**Background**

A large manufacturer of industrial robots needs an AC servomotor for one arm axis. The motor drives the arm's first gear wheel through its own pinion. It has a holding brake and an absolute encoder, since the arm must neither drop nor lose its position when power goes. The robot builder reopens the price every year, so this is a middle-priced product whose cost counts in every piece. The maker is a small-motor works with its own press, casting and winding shops. Its progressive dies free only one piece a stroke. It will build 20,000 motors a year.

**Goals**

- 4 N m at stall, 8.8 N m peak; 1 kW (2.4 N m) at 4000 rpm; top speed 5000 rpm.
- The brake holds at least 3 N m without power, even with a worn or glazed lining. It only holds; it doesn't stop the arm.
- Turns are counted while the cabinet is off.
- The encoder can be exchanged on the robot without taking the winding or the brake apart.

**Constraints**

- Robot seat: 90 mm square, bore 80 H7, four M6 threads on a 100 mm circle, with the screws put in from behind.
- Pinion: module 1, 47 teeth, 20°, profile shift 0.25, face 8.5 mm wide, its middle 36.25 mm before the mounting face.
- Load at the pinion: 245 N across the shaft and 78 N along it.
- At most 220 mm behind the mounting face, 75 mm above the axis, and 6.5 kg.
- Amplifier on 200 V: 7 A continuous, 15 A in peaks. Brake supply 90 V DC ± 10 %. Encoder supply 5 V, with a 6 V battery in the cabinet.
- IP65, up to 40 °C, any position, gear oil at the front.

The designer's answer:

## What the pinion does to the shaft

The brief gives 245 N across the shaft. Peak torque asks more: 8.8 N m / 23.5 mm / cos 20° = 398 N at the teeth. The pinion's middle lies 43.75 mm before the front bearing's middle, and the bearings stand 106 mm apart. The front bearing therefore carries 245 × 149.75 / 106 = 346 N, and 562 N at peaks. A 6003 has a dynamic rating of about 6 kN.

In the 15 mm seal track, bending at 245 N is 8.5 N m / 331 mm³ = 26 MPa, and 42 MPa at peak torque. Weaker are the circlip groove and the Woodruff key's slot, which leaves a 9.2 mm core in the 13 mm taper. Their fatigue under bending and reversing torque must be worked out with notch factors.

## Fitting 4 N m between four mounting screws

The M6 screws cut into the corners of a 90 mm square, so the body becomes a cross. The order from the front is flange, stator, rear bearing, brake, encoder. The encoder then comes off first, and the brake stays away from the gear oil.

| Choice | Taken | Alternative, and why it loses |
|---|---|---|
| Body | Bare, painted stator stack between two castings | A 3 mm casing: the yoke at the notches falls from 5.9 to 2.9 mm, and half a tooth's flux needs 3.3 mm |
| Rotor | Flat magnets in slots | Magnets on the surface: a sleeve to hold them at 5000 rpm would use up part of the 0.5 mm air gap |
| Brake | Springs close it, a coil opens it | A permanent magnet cancelled by a coil: from 81 V hot to 99 V cold the current changes 1.7-fold, too wide for cancelling |
| Encoder | Own bearings, cross-tongued coupling | Disc on the motor shaft: the stack's length tolerance of ± 0.25 mm takes over half of the 0.4 mm optical gap |

## Winding against 200 V

Twelve slots and eight poles allow one coil round each tooth. Each has 30 turns of 0.8 mm wire, and four coils in series make a phase. I estimate 0.66 N m/A, so stall takes 4 / 0.66 = 6.1 A.

Between lines the motor generates 0.66 / √3 × 419 rad/s = 160 V at 4000 rpm, and 200 V at 5000 rpm. More turns would save current but lose speed. Top speed already needs field weakening.

A phase has 0.72 Ω. Stall loses 3 × 6.1² × 0.72 = 80 W cold and about 115 W hot. The estimated rise is 85 K with the flange on a heat sink, so the winding reaches about 125 °C, against class F's 155 °C. The released brake's heat, up to 34 W at 99 V, isn't in this estimate and must be added.

The magnets sit behind bridges of about 0.53 mm. At 5000 rpm each 14.1 g magnet pulls 87 N, and the 5 g of iron outside it another 36 N. Over two bridges 33.7 mm long that is a mean of about 3.4 MPa. Bending at the pockets' corners governs and is still to be calculated.

## A brake that still holds when glazed

Each spring has a rate of 20.3 N/mm and is pressed in by 2.6 mm, which gives 53 N. Six give 316 N. Only the disc's rim rubs, at a mean radius of 23.3 mm on two faces:

- friction 0.35: 316 × 2 × 0.35 × 23.3 = 5.1 N m
- glazed to 0.25: 3.7 N m
- glazed, with the gap worn from 0.2 to 0.3 mm: 3.5 N m

The coil takes 90² / 285 Ω = 28 W. Hot and at 81 V it should pull about 540 N across 0.2 mm and 345 N across 0.3 mm. That sets 0.3 mm as the wear limit.

The hub is a sliding fit on the shaft, held by a circlip. No press force then passes through the finished motor's bearings.

## Keeping the encoder true to the magnets

The disc's 512 lines are read at a radius of 19.5 mm. Coupling play of 0.5 mm at each face takes up stack length and shaft growth, and sprung fingers take up the tongues' side play. Slot, stack pins and a dowel in each rear joint fix the encoder's zero to magnets and coils. Fitted half a turn round, it is out by two whole electrical periods, so commutation still holds.

## Pieces and processes

| Pieces | Material | Process, and what it asks |
|---|---|---|
| Front flange, rear and brake housings, encoder base | Aluminium A380 | Die-cast with draft, all but the encoder base with cored corners; seats and spigots turned |
| Stator and rotor sheets, 136 each | Electrical steel M400-50A, 0.5 mm | Progressive dies; bonded into packs |
| End sheets | DC01, 1 mm | Stamped as plain rings that take the spigots; tumbled |
| Shaft | C45 | Turned, hardened under both seals, ground |
| Pinion | 16MnCr5 | Turned, hobbed, case-hardened; taper ground |
| Brake body, hub, spacers | Sintered steel | Pressed and sintered; working faces finished |
| Armature; fixed plate | S235; C45 | Blanked, drilled, ground |
| Friction disc | Resin-bonded lining (bakelite) | Pressed hot, faced, broached |
| End insulators, bobbin, coupling | PPS-GF40 | Moulded |
| Slot liners; wedges | PPSU | Die-cut and folded hot; extruded |
| Balancing plates | Sintered stainless steel | Pressed, sintered, bore sized |
| Encoder shaft; disc hub | Stainless 303; aluminium 6061-T6 | Turned |
| Cap, dust ring | PBT-GF30 | Moulded |
| Gasket; grommet | HNBR; silicone | Die-cut; moulded |
| Brake springs | Spring steel | Coiled, with closed ends |
| Encoder board | FR4 | Four layers, parts on one side |
| Nameplate, encoder label | PET | Die-cut |

One die could punch the rotor sheet out of the stator's bore, but ours free one piece a stroke. The rotor has its own strip, and about 1.2 kg of bore slugs a motor goes to scrap. That is the first saving to offer when the price is reopened.

Bearings (6003, 6002, two 688), circlips, keys and screws are catalogue parts. Code disc, detector and emitter are bought to specification.

## Sealing a body made of sheets

Each of the four housing joints has a 1 mm O-ring squeezed to 0.8 mm, and the cap has one of 1.5 mm squeezed to 1.15 mm. All bolts pass outside the rings. The housings may reach 115 °C, so these rings are HNBR. A flanged FKM seal keeps the gear oil out.

With the shaft upward, oil that leaks past this seal would run down through the shielded rear bearing to the brake. A second FKM seal, 14 × 22 × 3 mm, therefore sits in the wall behind that bearing, and thread-locking compound fills the brake screws' threads. A winding room full of oil presses on the wall with 0.13 m × 900 kg/m³ × 9.81 m/s² = 1.1 kPa, where a plain lip bears about 20 kPa. Cooling can load it more: if the brake's room has lost air past the lip at 100 °C, it lacks 101 kPa × (1 − 293 / 373) = 22 kPa at 20 °C, and draws on the oil. With the oil's own head that makes 23 kPa, more than the plain lip bears. A pressure-rated lip must replace it, and the wall then be tested.

## Leads

Six leads rise through a grommet into the connector hood. Each makes a loop there, long enough to be crimped outside and clicked in. Brake and thermistor leads cross the bearing wall in silicone sleeves, which are then filled with oil-resistant silicone sealant. The leads are etched there, since sealant doesn't stick to plain fluoroplastic. The thermistor has a closed insulating sheath, since its wires end on the encoder's 5 V board. A plug behind the brake frees the encoder.

## Assembly and service

1. Bond, insulate, wind and impregnate the stator. Press the rotor together and balance it.
2. Fit bearing and rotor to the flange, lower the stator over them, add the rear housing, whose seal passes the shaft's end on a fitting sleeve, and tighten four M5 × 120 tie bolts. Fill the lead sleeves in the bearing wall.
3. Fit the hub's key, which would have cut the rear seal's lip, and build the brake on the upright motor. The plate screws load the springs last.
4. Fit the brake housing, power connector, coupling and finished encoder.
5. Press in the front seal, then fit key, pinion, washer and nut.

Four M4 screws and one inner plug release the encoder.

## Check against the brief

| Target | Verdict |
|---|---|
| 4 N m stall, 7 A | To be tested; 6.1 A calculated |
| 8.8 N m peak, 15 A | To be tested; about 13.5 A |
| 1 kW at 4000 rpm | To be tested; 160 V of the 184 V at the motor, with the winding's resistive and inductive drop still to be added |
| 5000 rpm | To be tested; needs field weakening, with little torque left |
| 245 N and 78 N | Not shown yet; 26 MPa in the seal track, but fatigue at groove and key slot, and bearing life with both loads, to be worked out |
| Brake 3 N m | Not shown yet; 3.5 N m glazed and worn with springs at nominal force, 304 N. 3 N m needs 258 N, so their tolerance must be set to keep this; their spread and the release at 81 V to be tested |
| Turns counted without power | To be tested; on the battery the board runs its optics only in flashes |
| Encoder exchange | Met; the brake stays assembled, but its back lies open meanwhile and must be covered against oil and dirt |
| Robot seat, screws from behind | Met; 1.7 mm beside a 10 mm screw head. The screws enter the notches from the side, since only their key passes the rear housing |
| Pinion data and position | Met; module 1, 47 teeth, 20°, shift 0.25, middle at 40.5 − 8.5 / 2 = 36.25 mm |
| 220 mm behind the face | Met, 198 mm |
| 75 mm above the axis | Met, 65.3 mm |
| 6.5 kg | Met, about 5.5 kg |
| IP65 | To be tested; the bonded stack is itself part of the seal |
| Any position, gear oil at the front | Open until the rear seal has a pressure-rated lip, then to be tested; with the shaft upward, oil stands on the front seal, and after a leak the rear bearing's wall must hold 1.1 kPa of oil, and up to 22 kPa more as the motor cools, to keep the brake dry |
| 40 °C | To be tested; the encoder's board sockets bear 105 °C, less than the hottest housing. The board's temperature must be calculated; above 105 °C it needs other sockets |
| Middle price, 20,000 a year | Not costed; piece costs, and press time for 5.5 million sheets a year, to be worked out |

Two risks stand out. The braked shaft rocks about 0.9° through the play of disc, armature and key; the robot builder must be asked whether the arm may move so far. The brake's hold also depends on a dry lining. Gear oil that leaks past the front seal and then the rear bearing's wall could reach it and let the arm drop, so before release this wall must get its stronger lip and be tested with the shaft upward and oil standing on it, while the motor heats up and cools down. The motor's manual must also require the robot to try the closed brake every day with 3 N m, the arm's weight and the motor's push taken together.

design.py (build123d, millimetres) builds the pieces and their assembly, and ends with product, the parts list, where each made piece names the folder of its shop programs. Its other words: bodies: what moves as one, the first standing still; joins: how the copies of a body hold; joints: a tree, each at 0 in the pose drawn; after: joints that move first; stops: copies that meet at the end of a range; springs: their two ends; cables: drawn only; order: each copy with the way it comes from, and how far; show: about six seconds of the product at work; stands: false if it is held, hung or bolted down; mounted: what a wall, door or bench holds; part_of: the larger machine; in_place: wound, tied or threaded where it sits; carries: the load of its use; yearly: how many are made in a year; spec: the ratings, loads, sizes and flows of such a product; drives: what moves each axis; tools: tool points with their payload; tolerances: datums, sizes and fits that matter, by piece. Part 1 of 3:

FILE: design.py
"""AC servomotor of a robot axis: 90 mm frame, 4 N m, 5000 rpm, with holding brake, absolute encoder and pinion.

Every piece is built about the shaft, with Z to the rear and Y up. A station (..._AT) is a distance behind the mounting face.
"""
import functools
import math

from build123d import *


# ---- Main stations
FRAME = 90
AXIS_HEIGHT = FRAME / 2
STACK_AT, STACK_L = 22, 72  # stacked by height under the press, not by count: within 0.25, half a sheet
REAR_AT, REAR_L = STACK_AT + STACK_L, 39
BRAKE_HOUSING_AT, BRAKE_HOUSING_L = REAR_AT + REAR_L, 30
ENCODER_AT, BASE_T = BRAKE_HOUSING_AT + BRAKE_HOUSING_L, 4.5
CAP_AT, CAP_L = ENCODER_AT + BASE_T, 30.5

# ---- What the castings share
STOCK = 0.5  # on faces that are machined
DRAFT, CORE_DRAFT, PIN_DRAFT = 1.25, 2.5, 2
LEAD_IN = 0.5
CORNER_R = 3.5
ROOM_D = 74.6  # inside, at each joint
REGISTER_D, REGISTER_L = 77, 3.9  # one diameter for all four joints
SPIGOT_D, SPIGOT_L = 76.96, 1.8  # into the stack
LONG_SPIGOT_D, LONG_SPIGOT_L = 76.92, 3.5
PUNCHED_REGISTER_D = 77.06  # in the stack's end sheets
JOINT_CORD, JOINT_GROOVE_DEPTH = 1, 0.8  # O-ring 77 x 1
JOINT_GROOVE_D, JOINT_GROOVE_W = 78.7, 1.587  # milled groove, facing the stack
REBATE_D = 79.8  # turned O-ring seat, in the two rear joints
BOLT_X, BOLT_Y = 39, 23  # one place in each corner of the cross
CORNER_POCKET_X, CORNER_POCKET_Y, CORNER_POCKET_IN, CORNER_POCKET_R = 42.2, 26.2, 41.2, 1.8  # the corners are cored out
RELIEF_PIN_D, RELIEF_PIN_X, RELIEF_PIN_Y = 3.4, 40.2, 16.8  # beside a tapped corner
PIN_X, PIN_Y = 41.2, 11  # a pin clocks each joint
STACK_PIN_D, STACK_PIN_L, STACK_PIN_WALL, STACK_PIN_OUT = 3, 40, 0.6, 3  # ISO 8752: two, one from each end, bite into every sheet and earth the stack
DOWEL_D, DOWEL_L, DOWEL_SLIP = 2.5, 8, 0.03  # ISO 2338, pressed half into the front piece of each rear joint
PIN_HOLE_L = 6
SEAT_T = 4  # under a sunk screw head
TAP_DRILL = {2.5: 2.05, 3: 2.5, 4: 3.3, 5: 4.2}
PITCH = {2.5: 0.45, 3: 0.5, 4: 0.7, 5: 0.8}
CLEAR = {2.5: 2.7, 3: 3.4, 4: 4.5, 5: 5.5}
DRILL_POINT = 118

# ---- Front flange
FLANGE_T, FLANGE_BEVEL, FLANGE_CLIP = 7, 1, 5.5
MOUNT_PCD, MOUNT_D = 100, 6.6  # for M6
PILOT_D, PILOT_H, PILOT_ROOT = 79.98, 4, 0.8  # 80 h7
SEAL_BOSS_D, SEAL_BOSS_H = 48, 7
SEAL_D, SEAL_SEAT_L = 37, 4.8
FRONT_WALL_AT, FRONT_HUB_D, FRONT_HUB_END = 1.5, 43, 15.5
FRONT_SHOULDER_D = 30
FRONT_RIBS, RIB_T, FRONT_RIB_END = 8, 3, 11
TIE_BOLT, TIE_BOLT_L, TIE_THREAD_AT, TIE_THREAD_L, TIE_DRILL_L = 5, 120, 17.5, 11.5, 14

# ---- Bearings: bore, outside, width, over the inner ring
FRONT_BEARING, FRONT_BEARING_AT = (17, 35, 10, 22.8), 2.5  # 6003
REAR_BEARING, REAR_BEARING_AT = (15, 32, 9, 20.4), 109  # 6002
ENCODER_BEARING, ENCODER_BEARING_AT = (8, 16, 5, 10.6), ENCODER_AT + 2.5  # two 688
ENCODER_SPRING_OD, ENCODER_SPRING_ID, ENCODER_SPRING_L = 15.8, 13.6, 3  # between their outer rings: 20 N, back to back
BEARING_PRESS, BOND_GAP = 0.01, 0.02  # k5 on the motor shaft; the front outer ring and the encoder's pair are bonded
CREEP_RING_D, CREEP_CORD, CREEP_GROOVE_D, CREEP_GROOVE_W = 31.5, 1.5, 34.5, 2  # an O-ring keeps the rear outer ring from turning and knocking
WAVE_OD, WAVE_ID, WAVE_T, WAVE_H = 31.6, 26.4, 0.4, 1.6  # 50 N as fitted, 30 to 70 over the 0.4 by which stack and housings stray
# Circlips: groove diameter, groove width, thickness, lug, width of the back, plier hole, gap
BORE_CLIP = (37, 1.6, 1.5, 5.4, 3.4, 2.5, 6.8)  # DIN 472, 35
BEARING_CLIP = (16.2, 1.1, 1, 3.8, 2.3, 1.7, 3.3)  # DIN 471, 17
HUB_CLIP = (11.5, 1.1, 1, 3.3, 1.8, 1.7, 3.3)  # DIN 471, 12
SEAL_FLANGE_D, SEAL_FLANGE_T, SEAL_STEP_D, SEAL_PRESS = 47, 2, 34, 0.2

# ---- Stator
STACK_HALF, STACK_ARM, STACK_NOTCH_R = 44.5, 28.5, 2.5
SHEET_T = 0.5
END_SHEETS, END_SHEET_T = 2, 1  # stiffer, plain rings at each end, which take the spigots
CORE_AT, CORE_L = STACK_AT + END_SHEETS * END_SHEET_T, STACK_L - 2 * END_SHEETS * END_SHEET_T
SHEETS = round(CORE_L / SHEET_T)
SLOTS, BORE_D = 12, 54
TOOTH_W, SHOE_BACK, SLOT_FLOOR = 6.6, 27.8, 36.1  # the shoe along a tooth's middle, the floor along a slot's
SLOT_MOUTH, SLOT_R = 3, 0.6
LINER_T = 0.25  # hot-folded film, whose lips cover the shoes up to the mouth
LINER_OUT, LINER_PLAY = 1.9, 0.1  # each end stands out of the iron, into its insulator
LINER_L = CORE_L + 2 * LINER_OUT
WEDGE_W, WEDGE_T, WEDGE_WEB = 6.4, 0.5, 1  # its head laps both lips and shuts the mouth, its web parts the two phases
INSULATOR_T, INSULATOR_H, INSULATOR_OD, INSULATOR_ID = 2, 9, 73.6, 71.7  # the wall stands over the end turns, between them and the earthed housings
INSULATOR_LEAN = 0.07  # the wall's draft: it widens toward its free rim, which takes the gates
SHOE_GUARD_W, SHOE_GUARD_H = 7.6, 4.3
SADDLE_R = 0.8  # the wire turns over a saddle: a half-round bead along each edge of a finger
SADDLE_TOP = INSULATOR_T + SADDLE_R
# 30 turns of 0.8 wire in 25.5 mm2 (59 % copper): 0.66 N m an ampere and 0.72 ohm a phase. At 6.1 A the hot copper loses 115 W and rises about 85 K
COIL_FROM, COIL_TO, NEEDLE_LANE = 28.6, 35.85, 2.4  # the lane between two coils passes a winding needle of 2
THERMISTOR_ANGLE, THERMISTOR_R, BEAD_D, BEAD_L = 315, 33.6, 2.2, 4
SHEATH_D, SHEATH_FLAT, SHEATH_FROM, SHEATH_TO = 3.6, 0.2, -3.5, 7.5  # reinforced insulation between the winding and the encoder's 5 V

# ---- Rotor
POLES, ROTOR_D, LOBE_R, LOBE_FLANK = 8, 53, 21, 24
ROTOR_BORE, ROTOR_BORE_TOL, ROTOR_PRESS = 20, 0.028, 0.04  # the pack is pressed on warm
ROTOR_TAB_W, ROTOR_TAB_TIP, ROTOR_KEYWAY_W, ROTOR_KEYWAY_FLOOR = 3.9, 9, 4, 8.8  # they drive the shaft, and clock the magnets to its slot
MAGNET_W, MAGNET_T, MAGNET_L, MAGNET_MID, MAGNET_ROWS = 14, 4, 33.7, 22.6, 2
POCKET_W, POCKET_T, POCKET_R = 14.6, 4.2, 0.25  # the width sets the pole's arc, at which the rotor cogs least
BALANCE_D, BALANCE_T, BALANCE_HUB_D, BALANCE_L, BALANCE_BORE = 51, 6, 28, 7, 19.99  # the bore stays tight on the hot rotor

# ---- Shaft and pinion
SHAFT_OUT, SHAFT_THREAD, SHAFT_PITCH, THREAD_RELIEF_D, THREAD_RELIEF_W = 44, 8, 1, 6.5, 2
TAPER_D, TAPER_AT, TAPER_L, TAPER = 14, -12, 20, 0.1  # 1:10
TRACK_D = 15  # under the seal's lip
COLLAR_D, NECK_D, BRAKE_NECK_D = 22, 17.5, 14
HUB_SEAT_D = 11.98  # 12 H7/f6: the brake's hub slides on over its key, so no press loads the fitted bearings
RELIEF_W, RELIEF_DEPTH = 1.1, 0.25  # at ground shoulders
SHAFT_END_AT = 158.5
CENTRE_D, REAR_CENTRE_D, CENTRE_PILOT_D, CENTRE_PILOT_L = 3.6, 7, 1.6, 4  # 60 degree centres
DRIVE_SLOT_W, DRIVE_SLOT_DEPTH = 4, 3  # for the coupling
WOODRUFF_W, WOODRUFF_H, WOODRUFF_D, WOODRUFF_FLOOR = 4, 5, 13, 2.7  # DIN 6888; floor from the axis
WOODRUFF_AT = TAPER_AT - TAPER_L / 2
HUB_KEY_W, HUB_KEY_L, HUB_KEY_FLOOR, HUB_KEYWAY_TO = 4, 8, 3.5, 7.8  # DIN 6885, the hub's keyway JS9
TEETH, MODULE, SHIFT, PRESSURE_ANGLE, BACKLASH = 47, 1, 0.25, 20, 0.05
PINION_D = MODULE * (TEETH + 2 + 2 * SHIFT)
PINION_AT, PINION_FACE, PINION_L, TIP_CHAMFER = -40.5, 8.5, 27.5, 0.4
DISH_D, DISH_DEPTH, DISH_CHAMFER = 24, 7.5, 5
PINION_NECK_D, PINION_NECK_L, PINION_HUB_D = 32, 4, 24
PINION_KEYWAY_TO = 7.9
KEY_ANGLE = -92
NUT_WASHER = (14.8, 8.1, 2)  # DIN 127 B, M8: outside, bore, thickness
NUT_AF, NUT_H, NUT_ANGLE = 13, 5, 107

# ---- Rear housing and its connector hood
REAR_HALF, REAR_ARM, REAR_NOTCH_R = 45, 30.5, 5
HOOD_X, HOOD_W, HOOD_TOP, HOOD_L = 4.5, 38, 65.3, 17  # the dies part at the hood's rear face
HOOD_MID, HOOD_STEP_Y, HOOD_STEP, HOOD_SLOPE_L, HOOD_SLOPE_H = 56, 55, 0.7, 5, 3
EAR_SPAN, EAR_H, EAR_L, EAR_R = 53.6, 14, 10, 3  # span to where the flanks would meet
SOCKET_Y, SOCKET_W, SOCKET_H, SOCKET_R, SOCKET_DEPTH = 53.2, 32, 16, 3.2, 14  # pocket for the power connector
EAR_PITCH, EAR_SCREW, EAR_SCREW_L, EAR_THREAD_L, EAR_DRILL_L = 43, 3, 8, 6.5, 8
WINDOW_D, WINDOW_Y, WINDOW_AT, WINDOW_W = 28, 33.8, 103.8, 4  # from the winding room up into the hood
FLARE_D, FLARE_X, FLARE_Y = 12, 4.9, 47.7  # the window is widened from the hood's side, so that no sharp edge stands
GROMMET_W, GROMMET_L, GROMMET_WALL, GROMMET_LIP, GROMMET_PRESS = 19.2, 8.5, 1, 0.8, 0.2  # lines the window
GROMMET_BARB, GROMMET_BARB_Z, GROMMET_BARB_L = 0.6, -1.5, 3  # one at each end, behind the window's waist
WEB_AT, BRAKE_AT = 119.5, 123  # the bearing wall's two faces
REAR_HUB_AT, REAR_HUB_D, REAR_SHOULDER_D = 108, 39, 20.8  # the last as cored, before the rear seal's seat is bored
REAR_SEAT_D = 32.02  # the outer ring slides
REAR_SEAL_D, REAR_SEAL_W, REAR_SEAL_SINK = 22, 3, 0.1  # keeps leaked oil from the brake; sunk, so that the brake seats on the wall
REAR_SEAL_AT = BRAKE_AT - REAR_SEAL_W - REAR_SEAL_SINK
BOSS_AT, BOSS_D, REAR_RIB_AT = 111, 8, 112.5
TIE_HEAD_AT, TIE_HEAD_D = 127.5, 9
EARTH_ANGLE, EARTH_R, EARTH_SCREW, EARTH_SCREW_L, EARTH_THREAD_L, EARTH_DRILL_L = 210, 29, 4, 8, 8, 10
EARTH_WASHER = (7.6, 4.1, 0.9)  # DIN 127 B, M4
BRAKE_LEAD_ANGLE, WALL_LEAD_R = 75, 32.3  # the leads of brake and thermistor cross the bearing wall on this circle
LEAD_HOLE_D, SLEEVE_D, SLEEVE_BORE, SLEEVE_L = 3.5, 3.6, 2.6, 5  # where leads pass through metal
HOUSING_SCREW, HOUSING_SCREW_L, HOUSING_THREAD_L, HOUSING_DRILL_L = 4, 30, 10, 12

# ---- Brake housing
BRAKE_HALF, BRAKE_ARM = 44.5, 29.5
HOUSING_HEAD_DEPTH, HOUSING_HEAD_D = 8, 7.5
ENCODER_SCREW, ENCODER_SCREW_L, ENCODER_SCREW_X = 4, 12, 38.5

# ---- Brake, all of it
BRAKE_D, BRAKE_BORE, BRAKE_L = 70, 19, 20
BRAKE_SEAT_D, BRAKE_SEAT_L, BRAKE_SEAT_W = 70.15, 2, 8  # its pilot: four turned pads in the rear housing
COIL_POCKET_ID, COIL_POCKET_OD, COIL_POCKET_L = 35, 50, 14.5
BRAKE_R = 30  # circle of screws, spacers and springs
MOUNT_ANGLES, SPACER_ANGLES, SPRING_ANGLES = (30, 150, 270), (90, 210, 330), range(0, 360, 60)
BRAKE_SCREW, BRAKE_MOUNT_L, PLATE_SCREW_L, PLATE_THREAD_L, PLATE_DRILL_L = 4, 30, 20, 10, 12.5
BRAKE_GAP, ARMATURE_T, LINING_T, PLATE_T = 0.2, 4.5, 4, 3  # spacers, armature and lining are finished to 0.03, which sets the gap
ARMATURE_AT = BRAKE_AT + BRAKE_L + BRAKE_GAP
LINING_AT = ARMATURE_AT + ARMATURE_T
PLATE_AT = LINING_AT + LINING_T
PLATE_BORE, HEAD_NOTCH_W, LEAD_NOTCH_W, GUIDE_D = 25.5, 8.5, 5, 7.14  # the armature is reamed to slide on the spacers
SPACER_D, SPACER_BORE, SPACER_L = 7, 4.3, BRAKE_GAP + ARMATURE_T + LINING_T
SPRING_D, SPRING_WIRE, SPRING_COILS, SPRING_FREE = 6.5, 1.2, 7, 16.8  # 53 N each as fitted: 5.1 N m at the lining's friction of 0.35, 3.7 glazed to 0.25
SPRING_POCKET_D, SPRING_POCKET_L = 7, 14
SPRING_FITTED = SPRING_POCKET_L + BRAKE_GAP
BOBBIN_WALL, BOBBIN_L, BOBBIN_PLAY, BRAKE_COIL_OD, BOBBIN_NOTCH_R = 1, 14, 0.2, 49, 23
BOBBIN_GATE_SINK = 0.4  # a flat on the rims keeps the gate's vestige off the pocket's wall
COIL_LEAD_Z = BRAKE_L - COIL_POCKET_L + 2  # the coil's leads leave sideways, into a notch
BRAKE_PLUG, BRAKE_PLUG_R, BRAKE_PLUG_ANGLE = (6, 14, 4.6), 20, 30  # width, length, height; on the fixed plate, where a finger reaches it
LINING_D, LINING_ID, LINING_RELIEF = 51, 42, 0.3  # only the rim rubs, at a mean radius of 23.3
HUB_AT, HUB_L, HUB_BORE, HUB_PLAY = 144.4, 9.5, 12, 0.15
SPLINES, SPLINE_ROOT_D, SPLINE_TIP_D, SPLINE_W, SPLINE_PLAY, SPLINE_LEAD = 10, 20, 24, 3.4, 0.04, 0.3  # with the play of key and armature, the braked shaft rocks 0.9 degrees

# ---- Encoder
BASE_HALF, BASE_ARM, BASE_NOTCH_R = 43.5, 28.5, 4
CAP_FLANGE_T, CAP_BOSS_H, CAP_BOSS_X, CAP_BOSS_Y, CAP_WELL_D = 3.5, 7.5, 33.4, 16, 7.6
CAP_AF, CAP_WALL, CAP_DRAFT = 72, 2.5, 2  # eight-sided
CAP_BLEND = CAP_WALL / 2  # where the wall meets the flange and the back
CAP_RING_D, CAP_CORD, CAP_GROOVE_W, CAP_GROOVE_DEPTH = 75, 1.5, 2, 1.15
CAP_SCREW, CAP_SCREW_L = 3, 8
GUSSET_T, GUSSET_OFF, GUSSET_H = 1.6, 4.7, 21  # a sloping rib on each side of an encoder screw
FIELD_W, FIELD_H, FIELD_Y, FIELD_DEPTH, LABEL_MARGIN = 52, 15, 8.5, 0.3, 1  # two sunk fields in the cap's back; the upper one takes the label
PAD_Y, PAD_W = 37, 28
PAD_RIB_Y, PAD_RIB_W, PAD_RIB_FROM = 31, 4, 8  # behind the pad, so that the screws' holes stay blind
SIGNAL_AT, SIGNAL_D, SIGNAL_TOP = 184, 13, 47
SIGNAL_FLANGE, SIGNAL_PITCH, SIGNAL_HOLE_D, SIGNAL_TAIL_Y = (26, 18, 2), (20, 12), 9.5, 31.5
SIGNAL_SCREW, SIGNAL_SCREW_L, SIGNAL_PILOT_D, SIGNAL_PILOT_L, SIGNAL_RING_D = 2.2, 6.5, 1.8, 5, 12
SIGNAL_RIM, SIGNAL_GROOVE_W, SIGNAL_GROOVE_DEPTH = 2, 2, 0.5  # the cable plug locks behind the barrel's rim
DECK_AT = 180  # top of the base's hub, rim, posts and pedestal
BASE_HUB_D, BASE_SHOULDER_D, BASE_FLOOR = 22, 13.5, 1
RIM_ID, RIM_OD, LIP_ID, LIP_OD, LIP_H = 50.6, 54, 63.6, 66.6, 1.5
POST_R, POST_D, POST_ANGLES = 28.5, 6, (0, 120, 240)
BOARD_SCREW, BOARD_SCREW_L, POST_THREAD_L, POST_DRILL_L = 2.5, 14, 7.5, 9  # tightened to 0.2 N m, since they clamp the dust ring
BASE_LEAD_R = 29.6
PLUG_L, PLUG_W, PLUG_T, PLUG_OFF = 10, 4.2, 3.2, 9  # the thermistor's plug on the base's front, so far to the side of the lead hole
OPTICS_R, OPTICS_W, DETECTOR_L, DETECTOR_T = 19.5, 8, 9, 2.35  # on the -X side, facing the disc, whose 512 lines lie 0.24 apart
DISC_GAP = 0.4  # between reticle and disc
DETECTOR_BASE_T, RETICLE_W = 1.2, 3  # the reticle lies wholly in the emitter's parallel beam of 4.5
PEG_D, PEG_L, PEG_HOLE_L, PEG_PITCH = 2, 2, 3.5, 6  # two pegs locate the detector
COUPLING_D, COUPLING_T, COUPLING_PLAY = 12, 2, 0.5  # the play at each face takes up the stack's length and the shaft's growth
TONGUE_SPAN, TONGUE_L, TONGUE_PLAY, TONGUE_LEAD, SLOT_LEAD = 11, DRIVE_SLOT_DEPTH, 0.05, 0.5, 0.6
FINGER_T, FINGER_SLIT, FINGER_ROOT, FINGER_PAD, FINGER_PRESS = 0.8, 1, 2.2, 0.5, 0.045  # held to 0.035 over the pads, in slots of JS8: 8 N a finger, 85 N mm without backlash; the encoder needs 25
ENCODER_SHAFT_AT = SHAFT_END_AT + COUPLING_T + 2 * COUPLING_PLAY
ENCODER_COLLAR_D, DISC_SEAT_D, DISC_PRESS = 10, 6, 0.027  # 6 H7/s6: the aluminium hub stays tight when hot
ENCODER_BEARING_STEP = ENCODER_BEARING[2] + ENCODER_SPRING_L
DISC_HUB_AT = ENCODER_BEARING_AT + ENCODER_BEARING_STEP + ENCODER_BEARING[2]
DISC_HUB_L, DISC_FLANGE_D, DISC_FLANGE_T = 6, 22, 2
# The disc has 0.05 of room on its hub: it is centred by its tracks, to 0.003, before the adhesive cures. The zero is stored in the encoder, against its slot
DISC_AT, DISC_D, DISC_BORE, DISC_T = DECK_AT + DETECTOR_T + DISC_GAP, 46, 14, 1
BOARD_AT, BOARD_D, BOARD_T, BOARD_FLAT = DECK_AT + 6.5, 63, 1.6, 27.8
HOLDER_AT, HOLDER_END, HOLDER_D = DECK_AT + 4.5, DECK_AT + 9.5, 7.4
EMITTER_D, EMITTER_L, EMITTER_FLANGE = 4.7, 5.4, (5.5, 0.4)  # TO-46 with lens
EMITTER_PADS = [(-21.6, 8), (-18, 8)]
BOARD_SOCKETS = {"Signal": (0, 19, 90, 6), "Detector": (-19, -13, 180, 7), "Sensor": (14, -14, THERMISTOR_ANGLE, 2)}  # x, y, facing, poles: no plug fits another's socket

# ---- Power connector and nameplate
POWER_AT = REAR_AT + HOOD_L
POWER_FLANGE_T, POWER_SHROUD_L, POWER_TAIL_L, POWER_PITCH, POWER_POLES = 3, 10, 3, 3.81, 6
SHROUD_W, SHROUD_H, CONTACT_Y = 28, 11, 51
LATCH_H, LATCH_L, LATCH_W = 1.2, 3, 5  # a barb at each end of the shroud, for the cable plug's latches
GASKET_WEB, GASKET_T, GASKET_SQUEEZE = 3, 2, 0.3  # pressed in by so much outside and inside
NAMEPLATE_AT, NAMEPLATE_W, NAMEPLATE_L, NAMEPLATE_T, NAMEPLATE_R = 13, 49, 50, 0.2, 1.5
VARISTOR_PLACE, VARISTOR_D, VARISTOR_T = (12, 56), 7, 3.5  # on the connector's back, in the cool of the hood
LUG_T, LUG_L, LUG_BARREL, LUG_BORE = 0.8, 12, 5, 1.6  # DIN 46234, 4-1
LUG_TUBE = LUG_BORE + 2 * LUG_T

ON_BASE = (Align.CENTER, Align.CENTER, Align.MIN)


# ================================================================ figures
def tan(degrees):
    return math.tan(math.radians(degrees))


def polar(radius, angle):
    return radius * math.cos(math.radians(angle)), radius * math.sin(math.radians(angle))


def swung(points, angle):
    """Corners turned about the axis; a third number, the corner's radius, is kept."""
    c, s = polar(1, angle)
    return [(x * c - y * s, x * s + y * c, *rest) for x, y, *rest in points]


def around(points, count):
    return [corner for k in range(count) for corner in swung(points, 360 * k / count)]


def mirrored(points):
    """The corners on the +Y side, and back through their mirror images."""
    return [*points, *[(x, -y, *rest) for x, y, *rest in reversed(points) if abs(y) > 1e-9]]


def level(z):
    return Plane.XY.offset(z)


def figure(points, plane=Plane.XY):
    """A closed sketch through (x, y) corners; a third number rounds that corner."""
    with BuildSketch(plane) as flat:
        Polygon(*[p[:2] for p in points], align=None)
        for radius in sorted({p[2] for p in points if len(p) > 2}):
            spots = [Vector(p[:2]) for p in points if p[2:] == (radius,)]
            fillet([v for v in flat.vertices() if any((Vector(v) - spot).length < 1e-6 for spot in spots)], radius)
    return flat.sketch


def section(points):
    """Half the section of a round piece, through (radius, z) corners."""
    return figure(points, Plane.XZ)


def discs(places, diameter, z):
    with BuildSketch(level(z)) as flat:
        with Locations(*places):
            Circle(diameter / 2)
    return flat.sketch


def oblong(width, height, radius, x=0, y=0):
    return [(x + i * width / 2, y + j * height / 2, radius) for i, j in ((1, -1), (1, 1), (-1, 1), (-1, -1))]


def cross(half, arm, notch):
    """The body's outline: a square whose corners are notched for the mounting screws."""
    return around([(half, arm, CORNER_R), (arm, arm, notch), (arm, half, CORNER_R)], 4)


def octagon(across, radius):
    return around([(across / 2, across / 2 * tan(22.5), radius)], 8)


def tapped(places, size, mouth, way, thread, drilled):
    """Blind tapped holes, as solids to take away: from the face at z = mouth, along way (+1 or -1)."""
    core = TAP_DRILL[size] / 2
    steps = [(0, 0), (size / 2, 0), (size / 2, thread), (core, thread), (core, drilled), (0, drilled + core / tan(DRILL_POINT / 2))]
    with BuildPart() as hole:
        revolve(section([(r, mouth + way * depth) for r, depth in steps]), axis=Axis.Z)
    return [Pos(x, y) * hole.part for x, y in places]


def drilled(places, diameter, mouth, way, depth):
    """Blind holes with the drill's point, as solids to take away."""
    r = diameter / 2
    with BuildPart() as hole:
        revolve(section([(0, mouth), (r, mouth), (r, mouth + way * depth), (0, mouth + way * (depth + r / tan(DRILL_POINT / 2)))]), axis=Axis.Z)
    return [Pos(x, y) * hole.part for x, y in places]


def tapered(sketch, height, angle, nose):
    """A core: a flat sketch, extruded along Z, drafted so that it narrows on its way, and rounded at its end."""
    way = math.copysign(1, height)
    with BuildPart() as part:
        extrude(sketch, amount=abs(height), dir=(0, 0, way))
        draft([face for face in part.faces() if face.bounding_box().size.Z > 1e-3], Plane(origin=sketch.bounding_box().center(), z_dir=(0, 0, way)), angle)
        fillet(part.edges().group_by(Axis.Z)[-1 if way > 0 else 0], nose)
    return part.part


def ring(outer, inner, height):
    with BuildPart() as part:
        with BuildSketch():
            Circle(outer / 2)
            Circle(inner / 2, mode=Mode.SUBTRACT)
        extrude(amount=height)
    return part.part


TIE_PLACES = around([(BOLT_X, BOLT_Y)], 4)
ENCODER_PLACES = around([(ENCODER_SCREW_X, BOLT_Y)], 4)
SCREW_PLACES = around([(BOLT_X, -BOLT_Y)], 4)  # the brake housing's screws, and behind them the cap's
TIE_PINS, SCREW_PINS = (around([(RELIEF_PIN_X, side * RELIEF_PIN_Y)], 4) for side in (1, -1))
TIE_SIDE, SCREW_SIDE = 1, -1
MOUNT_PLACES = around([polar(MOUNT_PCD / 2, 45)], 4)
EAR_PLACES = [(HOOD_X + side * EAR_PITCH / 2, HOOD_MID) for side in (-1, 1)]
BRAKE_MOUNTS = [polar(BRAKE_R, angle) for angle in MOUNT_ANGLES]
SPACER_PLACES = [polar(BRAKE_R, angle) for angle in SPACER_ANGLES]
SPRING_PLACES = [polar(BRAKE_R, angle) for angle in SPRING_ANGLES]
POST_PLACES = [polar(POST_R, angle) for angle in POST_ANGLES]
EARTH_PLACE = polar(EARTH_R, EARTH_ANGLE)
LEAD_ANGLES = (BRAKE_LEAD_ANGLE, THERMISTOR_ANGLE)
WEB_LEAD_PLACES = [polar(WALL_LEAD_R, angle) for angle in LEAD_ANGLES]
FRONT_PIN, REAR_PIN = (PIN_X, -PIN_Y), (PIN_X, PIN_Y)  # the stack's two pins, and in line with them the encoder's and the brake housing's dowel
PEG_PLACES = [(side * PEG_PITCH / 2 - OPTICS_R, 0) for side in (-1, 1)]
BASE_LEAD_PLACE = polar(BASE_LEAD_R, THERMISTOR_ANGLE)
SIGNAL_PLACES = [corner[:2] for corner in oblong(*SIGNAL_PITCH, 0)]
SLOT_ANGLES = [360 * k / SLOTS for k in range(SLOTS)]
HALF_PITCH = 180 / SLOTS
TOOTH_ANGLES = [angle + HALF_PITCH for angle in SLOT_ANGLES]
POLE_ANGLES = [360 * k / POLES for k in range(POLES)]


# ================================================================ housings
def corner_pockets(side, mouth, floor):
    """Four three-cornered cores in the arms of the cross, on the tie bolts' or on the screws' side."""
    c, s = polar(1, 30)
    pocket = [(CORNER_POCKET_X, (CORNER_POCKET_IN - CORNER_POCKET_X * c) / s), (CORNER_POCKET_X, CORNER_POCKET_Y), ((CORNER_POCKET_IN - CORNER_POCKET_Y * s) / c, CORNER_POCKET_Y)]
    pocket = [(x, side * y, CORNER_POCKET_R) for x, y in pocket[::side]]
    core = tapered(figure(pocket, level(mouth)), floor - mouth, 1.8, 0.6)
    return [Rot(0, 0, 90 * quarter) * core for quarter in range(4)]


def spigot_edge(face, way, length=SPIGOT_L, diameter=SPIGOT_D):
    """A turned spigot on the face at z = face, from its root to its tip."""
    r, tip = diameter / 2, face + way * length
    return [(r, face, 0.2), (r, tip - way * 0.4), (r - 0.4, tip), (ROOM_D / 2 - 0.6, tip)]


def spigot_blank(face, way, inside=ROOM_D, length=SPIGOT_L):
    """The same spigot as cast."""
    r, tip = SPIGOT_D / 2 + STOCK, face + way * (length + STOCK)
    return section([(inside / 2, face), (r + length / 18, face), (r, tip), (inside / 2, tip)])


def spigot_stock(face, way, length=SPIGOT_L, diameter=SPIGOT_D):
    """What the lathe takes off a face that has a spigot."""
    far = face + way * (length + 1)
    return section([(FRAME, face), *spigot_edge(face, way, length, diameter), (ROOM_D / 2 - 0.6, far), (FRAME, far)])


def register_edge(face):
    """The seat for a spigot and its O-ring in a rear face, from the mouth inward."""
    r, floor = REGISTER_D / 2, face - JOINT_GROOVE_DEPTH
    return [(REBATE_D / 2, face), (REBATE_D / 2, floor, 0.2), (r + 0.2, floor), (r, floor - 0.2), (r, face - REGISTER_L, 0.2), (ROOM_D / 2 - 0.6, face - REGISTER_L)]


def register_stock(face):
    return section([(FRAME, face), *register_edge(face), (ROOM_D / 2 - 0.6, face + 1), (FRAME, face + 1)])


def joint_groove(face, way):
    inner, outer, floor = (JOINT_GROOVE_D - JOINT_GROOVE_W) / 2, (JOINT_GROOVE_D + JOINT_GROOVE_W) / 2, face - way * JOINT_GROOVE_DEPTH
    return section([(inner, floor), (outer, floor), (outer, face + way * 0.3), (inner, face + way * 0.3)])


FLANGE_OUTLINE = around([(FRAME / 2, FRAME / 2 - FLANGE_CLIP, 4), (FRAME / 2 - FLANGE_CLIP, FRAME / 2, 4)], 4)
FRONT_SEAT_D, FRONT_SEAT_END = FRONT_BEARING[1] + BOND_GAP, FRONT_BEARING_AT + FRONT_BEARING[2]
FLANGE_FACE = [  # from the seal's boss out to the rim
    (SEAL_BOSS_D / 2 - 0.3, -SEAL_BOSS_H), (SEAL_BOSS_D / 2, 0.3 - SEAL_BOSS_H), (SEAL_BOSS_D / 2, -PILOT_H, 0.4),
    (PILOT_D / 2 - LEAD_IN, -PILOT_H), (PILOT_D / 2, LEAD_IN - PILOT_H), (PILOT_D / 2, 0, PILOT_ROOT), (MOUNT_PCD / 2 + 11, 0)]
FLANGE_BORE = [  # seal seat, bearing seat and shoulder, from the mouth inward
    (SEAL_D / 2 + 0.3, -SEAL_BOSS_H), (SEAL_D / 2, 0.8 - SEAL_BOSS_H), (SEAL_D / 2, SEAL_SEAT_L - SEAL_BOSS_H, 0.2),
    (FRONT_SEAT_D / 2 + 0.3, SEAL_SEAT_L - SEAL_BOSS_H), (FRONT_SEAT_D / 2, SEAL_SEAT_L - SEAL_BOSS_H + 0.5),
    (FRONT_SEAT_D / 2, FRONT_SEAT_END, 0.2), (FRONT_SHOULDER_D / 2 - 0.5, FRONT_SEAT_END)]


@functools.cache
def front_flange_casting():
    top = STACK_AT + SPIGOT_L + STOCK
    room, hub, seat = ROOM_D / 2, FRONT_HUB_D / 2, FRONT_BEARING[1] / 2
    with BuildPart() as casting:
        extrude(figure(FLANGE_OUTLINE, level(FLANGE_BEVEL)), amount=FLANGE_T - FLANGE_BEVEL, taper=2)
        extrude(figure(FLANGE_OUTLINE, level(FLANGE_BEVEL)), amount=-FLANGE_BEVEL - STOCK, taper=45)
        extrude(figure(cross(STACK_HALF, STACK_ARM + 0.2, 3), level(FLANGE_T)), amount=STACK_AT + STOCK - FLANGE_T, taper=DRAFT)
        pilot, boss = PILOT_D / 2 + STOCK, SEAL_BOSS_D / 2 + STOCK
        revolve(section([(0, 0), (pilot + 0.2, 0), (pilot, -PILOT_H - STOCK), (boss + 0.15, -PILOT_H - STOCK), (boss, -SEAL_BOSS_H - STOCK), (0, -SEAL_BOSS_H - STOCK)]), axis=Axis.Z)
        revolve(spigot_blank(STACK_AT, 1, ROOM_D - 2), axis=Axis.Z)
        # room for the end turns, round the bearing's hub
        revolve(section([(0, top), (room, top), (room - (top - FRONT_WALL_AT) * tan(2), FRONT_WALL_AT, 1.5),
                         (hub + (FRONT_HUB_END - FRONT_WALL_AT) * tan(CORE_DRAFT), FRONT_WALL_AT, 2), (hub, FRONT_HUB_END, 1),
                         (FRONT_SHOULDER_D / 2 + 0.2, FRONT_HUB_END), (FRONT_SHOULDER_D / 2, FRONT_SEAT_END - STOCK), (0, FRONT_SEAT_END - STOCK)]), axis=Axis.Z, mode=Mode.SUBTRACT)
        with BuildSketch(level(FRONT_WALL_AT - 0.5)):
            with PolarLocations((room + hub) / 2, FRONT_RIBS):
                Rectangle(room - hub + 3, RIB_T + 0.6)
        extrude(amount=FRONT_RIB_END - FRONT_WALL_AT + 0.5, taper=3)
        # cored bore
        step = SEAL_SEAT_L - SEAL_BOSS_H - STOCK
        revolve(section([(0, -SEAL_BOSS_H - STOCK), (SEAL_D / 2 - 0.3, -SEAL_BOSS_H - STOCK), (SEAL_D / 2 - 0.6, step), (seat - 0.25, step),
                         (seat - 0.8, FRONT_SEAT_END - STOCK), (0, FRONT_SEAT_END - STOCK)]), axis=Axis.Z, mode=Mode.SUBTRACT)
        add(corner_pockets(SCREW_SIDE, STACK_AT + STOCK, FLANGE_T / 2), mode=Mode.SUBTRACT)
        add(corner_pockets(TIE_SIDE, STACK_AT + STOCK, TIE_THREAD_AT), mode=Mode.SUBTRACT)
        extrude(discs(TIE_PINS, RELIEF_PIN_D, TIE_THREAD_AT + 0.7), amount=-3 * RELIEF_PIN_D - 0.7, taper=PIN_DRAFT, mode=Mode.SUBTRACT)
        extrude(discs(TIE_PLACES, TAP_DRILL[TIE_BOLT] - 0.3, TIE_THREAD_AT), amount=-TIE_THREAD_L, taper=PIN_DRAFT, mode=Mode.SUBTRACT)
    return casting.part


def make_front_flange():
    groove_d, groove_w = BORE_CLIP[:2]
    with BuildPart() as flange:
        add(front_flange_casting())
        revolve(section([(0, -SEAL_BOSS_H), *FLANGE_FACE, (FLANGE_FACE[-1][0], -SEAL_BOSS_H - 1), (0, -SEAL_BOSS_H - 1)]), axis=Axis.Z, mode=Mode.SUBTRACT)
        revolve(section([(0, -SEAL_BOSS_H), *FLANGE_BORE, (0, FRONT_SEAT_END)]), axis=Axis.Z, mode=Mode.SUBTRACT)
        extrude(discs([(0, 0)], groove_d, FRONT_BEARING_AT), amount=-groove_w, mode=Mode.SUBTRACT)
        revolve(spigot_stock(STACK_AT, 1), axis=Axis.Z, mode=Mode.SUBTRACT)
        revolve(joint_groove(STACK_AT, 1), axis=Axis.Z, mode=Mode.SUBTRACT)
        extrude(discs(MOUNT_PLACES, MOUNT_D, 0), amount=FLANGE_T, mode=Mode.SUBTRACT)
        add(tapped(TIE_PLACES, TIE_BOLT, TIE_THREAD_AT, -1, TIE_THREAD_L, TIE_DRILL_L), mode=Mode.SUBTRACT)
        add(drilled([FRONT_PIN], STACK_PIN_D, STACK_AT, -1, PIN_HOLE_L), mode=Mode.SUBTRACT)
    return flange.part


WEB_Z, BRAKE_Z, BOSS_Z, REAR_HUB_Z = (station - REAR_AT for station in (WEB_AT, BRAKE_AT, BOSS_AT, REAR_HUB_AT))
REAR_SEAT_END = REAR_BEARING_AT + REAR_BEARING[2] + WAVE_H - REAR_AT
REAR_BORE = [(REAR_SEAT_D / 2 + 0.4, REAR_HUB_Z), (REAR_SEAT_D / 2, REAR_HUB_Z + 0.8), (REAR_SEAT_D / 2, REAR_SEAT_END, 0.2), (REAR_SHOULDER_D / 2 - 0.5, REAR_SEAT_END)]
CREEP_RING_AT = REAR_BEARING_AT + REAR_BEARING[2] / 2
BRAKE_ROOM_D = 76
BRAKE_SEAT = [(BRAKE_SEAT_D / 2 + LEAD_IN, BRAKE_Z + BRAKE_SEAT_L), (BRAKE_SEAT_D / 2, BRAKE_Z + BRAKE_SEAT_L - LEAD_IN), (BRAKE_SEAT_D / 2, BRAKE_Z)]


def rear_pockets():
    return corner_pockets(TIE_SIDE, -STOCK, TIE_HEAD_AT - REAR_AT - SEAT_T) + corner_pockets(SCREW_SIDE, -STOCK, REAR_L - HOUSING_DRILL_L - 2)


@functools.cache
def rear_housing_casting():
    left, right = HOOD_X - HOOD_W / 2, HOOD_X + HOOD_W / 2
    body = cross(REAR_HALF, REAR_ARM, REAR_NOTCH_R)
    hooded = [*body[:3], (right, REAR_HALF, 2), (right, HOOD_TOP, 2), (left, HOOD_TOP, 2), (left, REAR_HALF, 2), *body[3:]]
    ears = [(HOOD_X + x, HOOD_MID + y, *rest) for x, y, *rest in around([(HOOD_W / 2 - 1, -EAR_H / 2), (EAR_SPAN / 2, 0, EAR_R), (HOOD_W / 2 - 1, EAR_H / 2)], 2)]
    mouth, end, room, hub = -SPIGOT_L - STOCK, REAR_L + STOCK, ROOM_D / 2, REAR_HUB_D / 2
    with BuildPart() as casting:
        extrude(figure(hooded, level(HOOD_L)), amount=-HOOD_L - STOCK, taper=DRAFT)
        extrude(figure(body, level(HOOD_L)), amount=end - HOOD_L, taper=DRAFT)
        extrude(figure(ears, level(HOOD_L)), amount=-EAR_L, taper=1.5)
        # the hood's front steps back and slopes up to its top
        brow = HOOD_TOP - HOOD_SLOPE_H
        extrude(figure([(HOOD_STEP_Y - 0.6, -1), (HOOD_STEP_Y, HOOD_STEP), (brow, HOOD_STEP, 2), (HOOD_TOP, HOOD_STEP + HOOD_SLOPE_L), (HOOD_TOP, -1)], Plane.YZ), amount=FRAME / 2, both=True, mode=Mode.SUBTRACT)
        revolve(spigot_blank(0, -1, ROOM_D - 2), axis=Axis.Z)
        # winding room, round the bearing's hub, and the cored bearing seat
        seat = REAR_SEAT_D / 2
        revolve(section([(0, mouth), (room, mouth), (room - (WEB_Z - mouth) * tan(1.5), WEB_Z, 0.8), (hub + (WEB_Z - REAR_HUB_Z) * tan(3), WEB_Z, 1), (hub, REAR_HUB_Z, 1),
                         (seat - 0.25, REAR_HUB_Z), (seat - 0.8, REAR_SEAT_END - STOCK), (0, REAR_SEAT_END - STOCK)]), axis=Axis.Z, mode=Mode.SUBTRACT)
        # brake room
        revolve(section([(0, end), (BRAKE_ROOM_D / 2, end), (BRAKE_ROOM_D / 2 - 0.55, BRAKE_Z, 0.5), (BRAKE_SEAT_D / 2, BRAKE_Z), (BRAKE_SEAT_D / 2 - 0.5, BRAKE_Z + STOCK),
                         (REAR_SHOULDER_D / 2 + 0.3, BRAKE_Z + STOCK), (REAR_SHOULDER_D / 2, REAR_SEAT_END - STOCK), (0, REAR_SEAT_END - STOCK)]), axis=Axis.Z, mode=Mode.SUBTRACT)
        with BuildSketch(level(BRAKE_Z)):
            with PolarLocations(BRAKE_SEAT_D / 2 - STOCK - 0.3, 4):
                Rectangle(5, BRAKE_SEAT_W, align=(Align.MIN, Align.CENTER))
        extrude(amount=BRAKE_SEAT_L, taper=5)
        with BuildSketch(level(WEB_Z + 0.5)):
            with PolarLocations((room + hub) / 2, 6, MOUNT_ANGLES[0]):
                Rectangle(room - hub + 2, RIB_T + 0.6)
        extrude(amount=REAR_RIB_AT - WEB_AT - 0.5, taper=3)
        foot = BOSS_D / 2 + (WEB_Z - BOSS_Z) * tan(CORE_DRAFT)
        with BuildPart(mode=Mode.PRIVATE) as boss:
            revolve(section([(0, BOSS_Z), (BOSS_D / 2, BOSS_Z), (foot, WEB_Z), (0, WEB_Z)]), axis=Axis.Z)
        with Locations(*BRAKE_MOUNTS, EARTH_PLACE):
            add(boss.part)
        add(tapered(figure(oblong(SOCKET_W, SOCKET_H, SOCKET_R, HOOD_X, SOCKET_Y), level(HOOD_L)), -SOCKET_DEPTH, CORE_DRAFT, 0.6), mode=Mode.SUBTRACT)
        # cored holes
        extrude(discs(TIE_PLACES, TIE_HEAD_D - 0.4, end), amount=TIE_HEAD_AT - REAR_AT + STOCK - end, taper=PIN_DRAFT, mode=Mode.SUBTRACT)
        extrude(discs(SCREW_PLACES, TAP_DRILL[HOUSING_SCREW] - 0.2, end), amount=STOCK - HOUSING_THREAD_L + 0.3, taper=PIN_DRAFT, mode=Mode.SUBTRACT)
        extrude(discs(SCREW_PINS, RELIEF_PIN_D, end), amount=-3 * RELIEF_PIN_D, taper=PIN_DRAFT, mode=Mode.SUBTRACT)
        add(rear_pockets(), mode=Mode.SUBTRACT)
    return casting.part


def make_rear_housing():
    with BuildPart() as housing:
        add(rear_housing_casting())
        revolve(spigot_stock(0, -1), axis=Axis.Z, mode=Mode.SUBTRACT)
        revolve(section([(0, REAR_HUB_Z), *REAR_BORE, (0, REAR_SEAT_END)]), axis=Axis.Z, mode=Mode.SUBTRACT)
        revolve(register_stock(REAR_L), axis=Axis.Z, mode=Mode.SUBTRACT)
        revolve(section([(0, BRAKE_Z + BRAKE_SEAT_L), *BRAKE_SEAT, (0, BRAKE_Z)]), axis=Axis.Z, mode=Mode.SUBTRACT)
        revolve(section([(0, REAR_SEAT_END), (REAR_SEAL_D / 2, REAR_SEAT_END), (REAR_SEAL_D / 2, BRAKE_Z - 0.3), (REAR_SEAL_D / 2 + 0.3, BRAKE_Z), (0, BRAKE_Z)]), axis=Axis.Z, mode=Mode.SUBTRACT)
        extrude(discs([(0, 0)], CREEP_GROOVE_D, CREEP_RING_AT - REAR_AT), amount=CREEP_GROOVE_W / 2, both=True, mode=Mode.SUBTRACT)
        revolve(joint_groove(0, -1), axis=Axis.Z, mode=Mode.SUBTRACT)
        with BuildSketch(level(WINDOW_AT - REAR_AT)):
            with Locations((0, WINDOW_Y)):
                Circle(WINDOW_D / 2)
            with Locations((0, FLARE_Y)):
                SlotCenterToCenter(2 * FLARE_X, FLARE_D)
        extrude(amount=WINDOW_W, mode=Mode.SUBTRACT)
        add(drilled([REAR_PIN], STACK_PIN_D, 0, 1, PIN_HOLE_L) + drilled([REAR_PIN], DOWEL_D, REAR_L, -1, PIN_HOLE_L), mode=Mode.SUBTRACT)
        extrude(discs(TIE_PLACES, CLEAR[TIE_BOLT], 0), amount=REAR_L, mode=Mode.SUBTRACT)
        extrude(discs(TIE_PLACES, TIE_HEAD_D, TIE_HEAD_AT - REAR_AT), amount=REAR_L, mode=Mode.SUBTRACT)
        extrude(discs(BRAKE_MOUNTS, BRAKE_SCREW, BOSS_Z), amount=BRAKE_Z - BOSS_Z, mode=Mode.SUBTRACT)
        extrude(discs(WEB_LEAD_PLACES, LEAD_HOLE_D, BRAKE_Z), amount=WEB_Z - BRAKE_Z - 1, mode=Mode.SUBTRACT)
        add(tapped(SCREW_PLACES, HOUSING_SCREW, REAR_L, -1, HOUSING_THREAD_L, HOUSING_DRILL_L), mode=Mode.SUBTRACT)
        add(tapped(EAR_PLACES, EAR_SCREW, HOOD_L, -1, EAR_THREAD_L, EAR_DRILL_L), mode=Mode.SUBTRACT)
        add(tapped([EARTH_PLACE], EARTH_SCREW, BOSS_Z, 1, EARTH_THREAD_L, EARTH_DRILL_L), mode=Mode.SUBTRACT)
    return housing.part


def brake_housing_pockets():
    return corner_pockets(SCREW_SIDE, -STOCK, BRAKE_HOUSING_L - HOUSING_HEAD_DEPTH - SEAT_T) + corner_pockets(TIE_SIDE, -STOCK, BRAKE_HOUSING_L - HOUSING_DRILL_L - 3)

@functools.cache
def brake_housing_casting():
    mouth, end, room = -LONG_SPIGOT_L - STOCK, BRAKE_HOUSING_L + STOCK, ROOM_D / 2
    with BuildPart() as casting:
        extrude(figure(cross(BRAKE_HALF, BRAKE_ARM, REAR_NOTCH_R), level(-STOCK)), amount=end + STOCK, taper=DRAFT)
        revolve(spigot_blank(0, -1, ROOM_D - 2, LONG_SPIGOT_L), axis=Axis.Z)
        revolve(section([(0, mouth), (room - 0.3, mouth), (room - 0.3 + (end - mouth) * tan(2), end), (0, end)]), axis=Axis.Z, mode=Mode.SUBTRACT)
        extrude(discs(SCREW_PLACES, HOUSING_HEAD_D - 0.4, end), amount=-HOUSING_HEAD_DEPTH, taper=PIN_DRAFT, mode=Mode.SUBTRACT)
        extrude(discs(ENCODER_PLACES, TAP_DRILL[ENCODER_SCREW] - 0.2, end), amount=STOCK - HOUSING_THREAD_L + 0.3, taper=PIN_DRAFT, mode=Mode.SUBTRACT)
        extrude(discs(TIE_PINS, RELIEF_PIN_D, end), amount=-3 * RELIEF_PIN_D, taper=PIN_DRAFT, mode=Mode.SUBTRACT)
        add(brake_housing_pockets(), mode=Mode.SUBTRACT)
    return casting.part


def make_brake_housing():  # the brake's own section of the body
    with BuildPart() as housing:
        add(brake_housing_casting())
        revolve(spigot_stock(0, -1, LONG_SPIGOT_L, LONG_SPIGOT_D), axis=Axis.Z, mode=Mode.SUBTRACT)
        revolve(register_stock(BRAKE_HOUSING_L), axis=Axis.Z, mode=Mode.SUBTRACT)
        extrude(discs(SCREW_PLACES, CLEAR[HOUSING_SCREW], 0), amount=BRAKE_HOUSING_L, mode=Mode.SUBTRACT)
        extrude(discs(SCREW_PLACES, HOUSING_HEAD_D, BRAKE_HOUSING_L), amount=-HOUSING_HEAD_DEPTH, mode=Mode.SUBTRACT)
        add(tapped(ENCODER_PLACES, ENCODER_SCREW, BRAKE_HOUSING_L, -1, HOUSING_THREAD_L, HOUSING_DRILL_L), mode=Mode.SUBTRACT)
        add(drilled([REAR_PIN], DOWEL_D + DOWEL_SLIP, 0, 1, PIN_HOLE_L) + drilled([FRONT_PIN], DOWEL_D, BRAKE_HOUSING_L, -1, PIN_HOLE_L), mode=Mode.SUBTRACT)
    return housing.part


NAMEPLATE_OUTLINE = oblong(NAMEPLATE_W, NAMEPLATE_L, NAMEPLATE_R)


def make_nameplate():
    with BuildPart() as plate:
        extrude(figure(NAMEPLATE_OUTLINE), amount=NAMEPLATE_T)
    return plate.part


# ================================================================ stator
STACK_OUTLINE = cross(STACK_HALF, STACK_ARM, STACK_NOTCH_R)


def slot_outline(inset=0, floor=SLOT_FLOOR):
    """The slot that lies on +X, between two teeth with parallel sides; inset: so far inside it."""
    back, side, mouth, radius = SHOE_BACK + inset, TOOTH_W / 2 + inset, SLOT_MOUTH / 2, SLOT_R - inset
    c, s = polar(1, HALF_PITCH)
    flank = swung([(back, -side, radius), ((floor - inset - side * s) / c, -side, radius)], HALF_PITCH)
    return mirrored([(BORE_D / 2 - 1, mouth), ((back - mouth * s) / c, mouth), *flank])


def make_stator_sheet():
    with BuildPart() as sheet:
        with BuildSketch():
            add(figure(STACK_OUTLINE))
            Circle(BORE_D / 2, mode=Mode.SUBTRACT)
            with PolarLocations(0, SLOTS):
                add(figure(slot_outline()), mode=Mode.SUBTRACT)
            add(discs(TIE_PLACES, CLEAR[TIE_BOLT], 0), mode=Mode.SUBTRACT)
            add(discs([FRONT_PIN, REAR_PIN], STACK_PIN_D, 0), mode=Mode.SUBTRACT)
        extrude(amount=SHEET_T)
    return sheet.part


def make_end_sheet():
    with BuildPart() as sheet:
        with BuildSketch():
            add(figure(STACK_OUTLINE))
            Circle(PUNCHED_REGISTER_D / 2, mode=Mode.SUBTRACT)
            add(discs(TIE_PLACES, CLEAR[TIE_BOLT], 0), mode=Mode.SUBTRACT)
            add(discs([FRONT_PIN, REAR_PIN], STACK_PIN_D, 0), mode=Mode.SUBTRACT)
        extrude(amount=END_SHEET_T)
    return sheet.part


def liner_edge(inset):
    """One face of a slot liner, from one lip round to the other."""
    c, s = polar(1, HALF_PITCH)
    lip = swung([(SHOE_BACK + inset, (SLOT_MOUTH / 2 - SHOE_BACK * s) / c)], HALF_PITCH)
    return mirrored([*lip, *slot_outline(inset)[2:4]])


def make_slot_liner():
    with BuildPart() as liner:
        extrude(figure([*liner_edge(0), *reversed(liner_edge(LINER_T))]), amount=LINER_L)
    return liner.part


def wedge_outline():
    """A T whose head is cranked to lie on the liner's two lips."""
    c, s = polar(1, HALF_PITCH)
    face = lambda y, above: ((SHOE_BACK + LINER_T + above - y * s) / c, y)
    return mirrored([face(SLOT_MOUTH / 2, 0), face(WEDGE_W / 2, 0), face(WEDGE_W / 2, WEDGE_T), face(WEDGE_WEB / 2, WEDGE_T), (SLOT_FLOOR - LINER_T - LINER_PLAY, WEDGE_WEB / 2)])


def make_slot_wedge():
    """Pushed in from the end after winding, down the needle's lane."""
    with BuildPart() as wedge:
        extrude(figure(wedge_outline()), amount=LINER_L)
    return wedge.part


def make_end_insulator():
    """Its fingers cover the teeth's ends between the liners, which locate it; the end turns lie on its saddles, between its wall and its guards."""
    outer, inner = INSULATOR_OD / 2 - INSULATOR_LEAN, INSULATOR_ID / 2
    bore, guard = BORE_D / 2 + 0.1, COIL_FROM
    with BuildPart() as saddle:  # from inside the guard to inside the wall
        with BuildSketch(Plane.YZ.offset(guard - 0.3)):
            with Locations(*[(side * (TOOTH_W / 2 - LINER_PLAY - SADDLE_R), INSULATOR_T) for side in (-1, 1)]):
                Circle(SADDLE_R)
        extrude(amount=inner - guard + 0.6)
        split(bisect_by=level(INSULATOR_T), keep=Keep.TOP)
    with BuildPart() as insulator:
        with BuildSketch():
            Circle(outer)
            with PolarLocations(0, SLOTS):
                add(figure(slot_outline(-LINER_PLAY, outer + 1)), mode=Mode.SUBTRACT)
            Circle(bore - 0.5, mode=Mode.SUBTRACT)
        extrude(amount=INSULATOR_T)
        revolve(section([(inner, INSULATOR_T), (outer, INSULATOR_T), (outer + INSULATOR_LEAN, INSULATOR_H), (inner + INSULATOR_LEAN, INSULATOR_H)]), axis=Axis.Z)
        with BuildSketch(level(INSULATOR_T)):
            with PolarLocations(guard - 1.55, SLOTS, HALF_PITCH):
                Rectangle(3, SHOE_GUARD_W)
        extrude(amount=SHOE_GUARD_H, taper=0.6)
        with PolarLocations(0, SLOTS, HALF_PITCH):
            add(saddle.part)
        revolve(section([(0, 0), (bore, 0), (bore, INSULATOR_T), (bore + 0.07, INSULATOR_H), (0, INSULATOR_H)]), axis=Axis.Z, mode=Mode.SUBTRACT)
    return insulator.part


def coil_build(x):
    """How thick the wire lies on the tooth at x, up to the needle's lane."""
    return x * tan(HALF_PITCH) - NEEDLE_LANE / 2 / polar(1, HALF_PITCH)[0] - TOOTH_W / 2 - LINER_T


def make_coil():
    """Round the tooth that lies on +X; z = 0 is the middle of the stack."""
    width, length, build = TOOTH_W + 2 * LINER_T, CORE_L + 2 * SADDLE_TOP, coil_build(SLOT_FLOOR)
    with BuildPart() as coil:
        with BuildSketch(Plane.YZ.offset(SLOT_FLOOR)):
            RectangleRounded(width + 2 * build, length + 2 * build, build + SADDLE_R)
        extrude(amount=COIL_FROM - SLOT_FLOOR, taper=HALF_PITCH)
        with BuildSketch(Plane.YZ.offset(SLOT_FLOOR)):
            RectangleRounded(width, length, SADDLE_R)
        extrude(amount=COIL_FROM - SLOT_FLOOR, mode=Mode.SUBTRACT)
        Cylinder(COIL_TO, 2 * length, rotation=(0, 0, 180), mode=Mode.INTERSECT)
    return coil.part


def make_thermistor():
    """The bead lies along Z, about its middle."""
    with BuildPart() as bead:
        Cylinder(BEAD_D / 2, BEAD_L)
        fillet(bead.edges().filter_by(GeomType.CIRCLE), 0.5)
    return bead.part


def make_sensor_sheath():
    """A closed sleeve over the bead and the start of its leads, laced flat onto the end turns, which lie on its +Y side."""
    r, bore = SHEATH_D / 2, BEAD_D / 2
    with BuildPart() as sheath:
        revolve(section([(0, SHEATH_FROM), (r, SHEATH_FROM, 0.8), (r, SHEATH_TO), (bore, SHEATH_TO), (bore, -BEAD_L / 2), (0, -BEAD_L / 2)]), axis=Axis.Z)
        split(bisect_by=Plane.XZ.offset(SHEATH_FLAT - r), keep=Keep.TOP)
    return sheath.part


# ================================================================ rotor
def rotor_outline():
    """Eight lobes: each a crown of LOBE_R between straight flanks."""
    apex = ROTOR_D / 2 + LOBE_R * (1 / polar(1, LOBE_FLANK)[0] - 1)
    x = apex / (1 + tan(180 / POLES) * tan(LOBE_FLANK))
    return around([(apex, 0, LOBE_R), (x, x * tan(180 / POLES), 2)], POLES)


MAGNET_POCKET = oblong(POCKET_T, POCKET_W, POCKET_R, MAGNET_MID)


def make_rotor_sheet():
    with BuildPart() as sheet:
        with BuildSketch():
            add(figure(rotor_outline()))
            Circle(ROTOR_BORE / 2, mode=Mode.SUBTRACT)
            add(figure(oblong(2, ROTOR_TAB_W, POCKET_R, ROTOR_TAB_TIP + 1)))
            with PolarLocations(0, POLES):
                add(figure(MAGNET_POCKET), mode=Mode.SUBTRACT)
        extrude(amount=SHEET_T)
    return sheet.part


BALANCE_EDGE = [(BALANCE_D / 2, 0), (BALANCE_D / 2, BALANCE_T), (BALANCE_HUB_D / 2 + 0.3, BALANCE_T), (BALANCE_HUB_D / 2, BALANCE_T + 0.3), (BALANCE_HUB_D / 2, BALANCE_L)]


def make_balancing_plate():
    """Shuts the magnets in, and is drilled into when the rotor is balanced; z = 0 lies on the sheets."""
    with BuildPart() as plate:
        revolve(section([(BALANCE_BORE / 2 + 0.3, 0), *BALANCE_EDGE, (BALANCE_BORE / 2 + 0.3, BALANCE_L), (BALANCE_BORE / 2, BALANCE_L - 0.3), (BALANCE_BORE / 2, 0.3)]), axis=Axis.Z)
    return plate.part


def make_magnet():
    with BuildPart() as magnet:
        Box(MAGNET_T, MAGNET_W, MAGNET_L, align=ON_BASE)
        chamfer(magnet.edges().filter_by(Axis.Z), 0.3)
    return magnet.part


def taper_r(station):
    return (TAPER_D + (station - TAPER_AT) * TAPER) / 2


ROTOR_SEAT_AT, ROTOR_SEAT_END = CORE_AT - BALANCE_L, CORE_AT + CORE_L + BALANCE_L + 0.5
TAPER_END = TAPER_AT - TAPER_L
TRACK_END = FRONT_BEARING_AT - 3
FRONT_JOURNAL_D, REAR_JOURNAL_D = FRONT_BEARING[0] + BEARING_PRESS, REAR_BEARING[0] + BEARING_PRESS
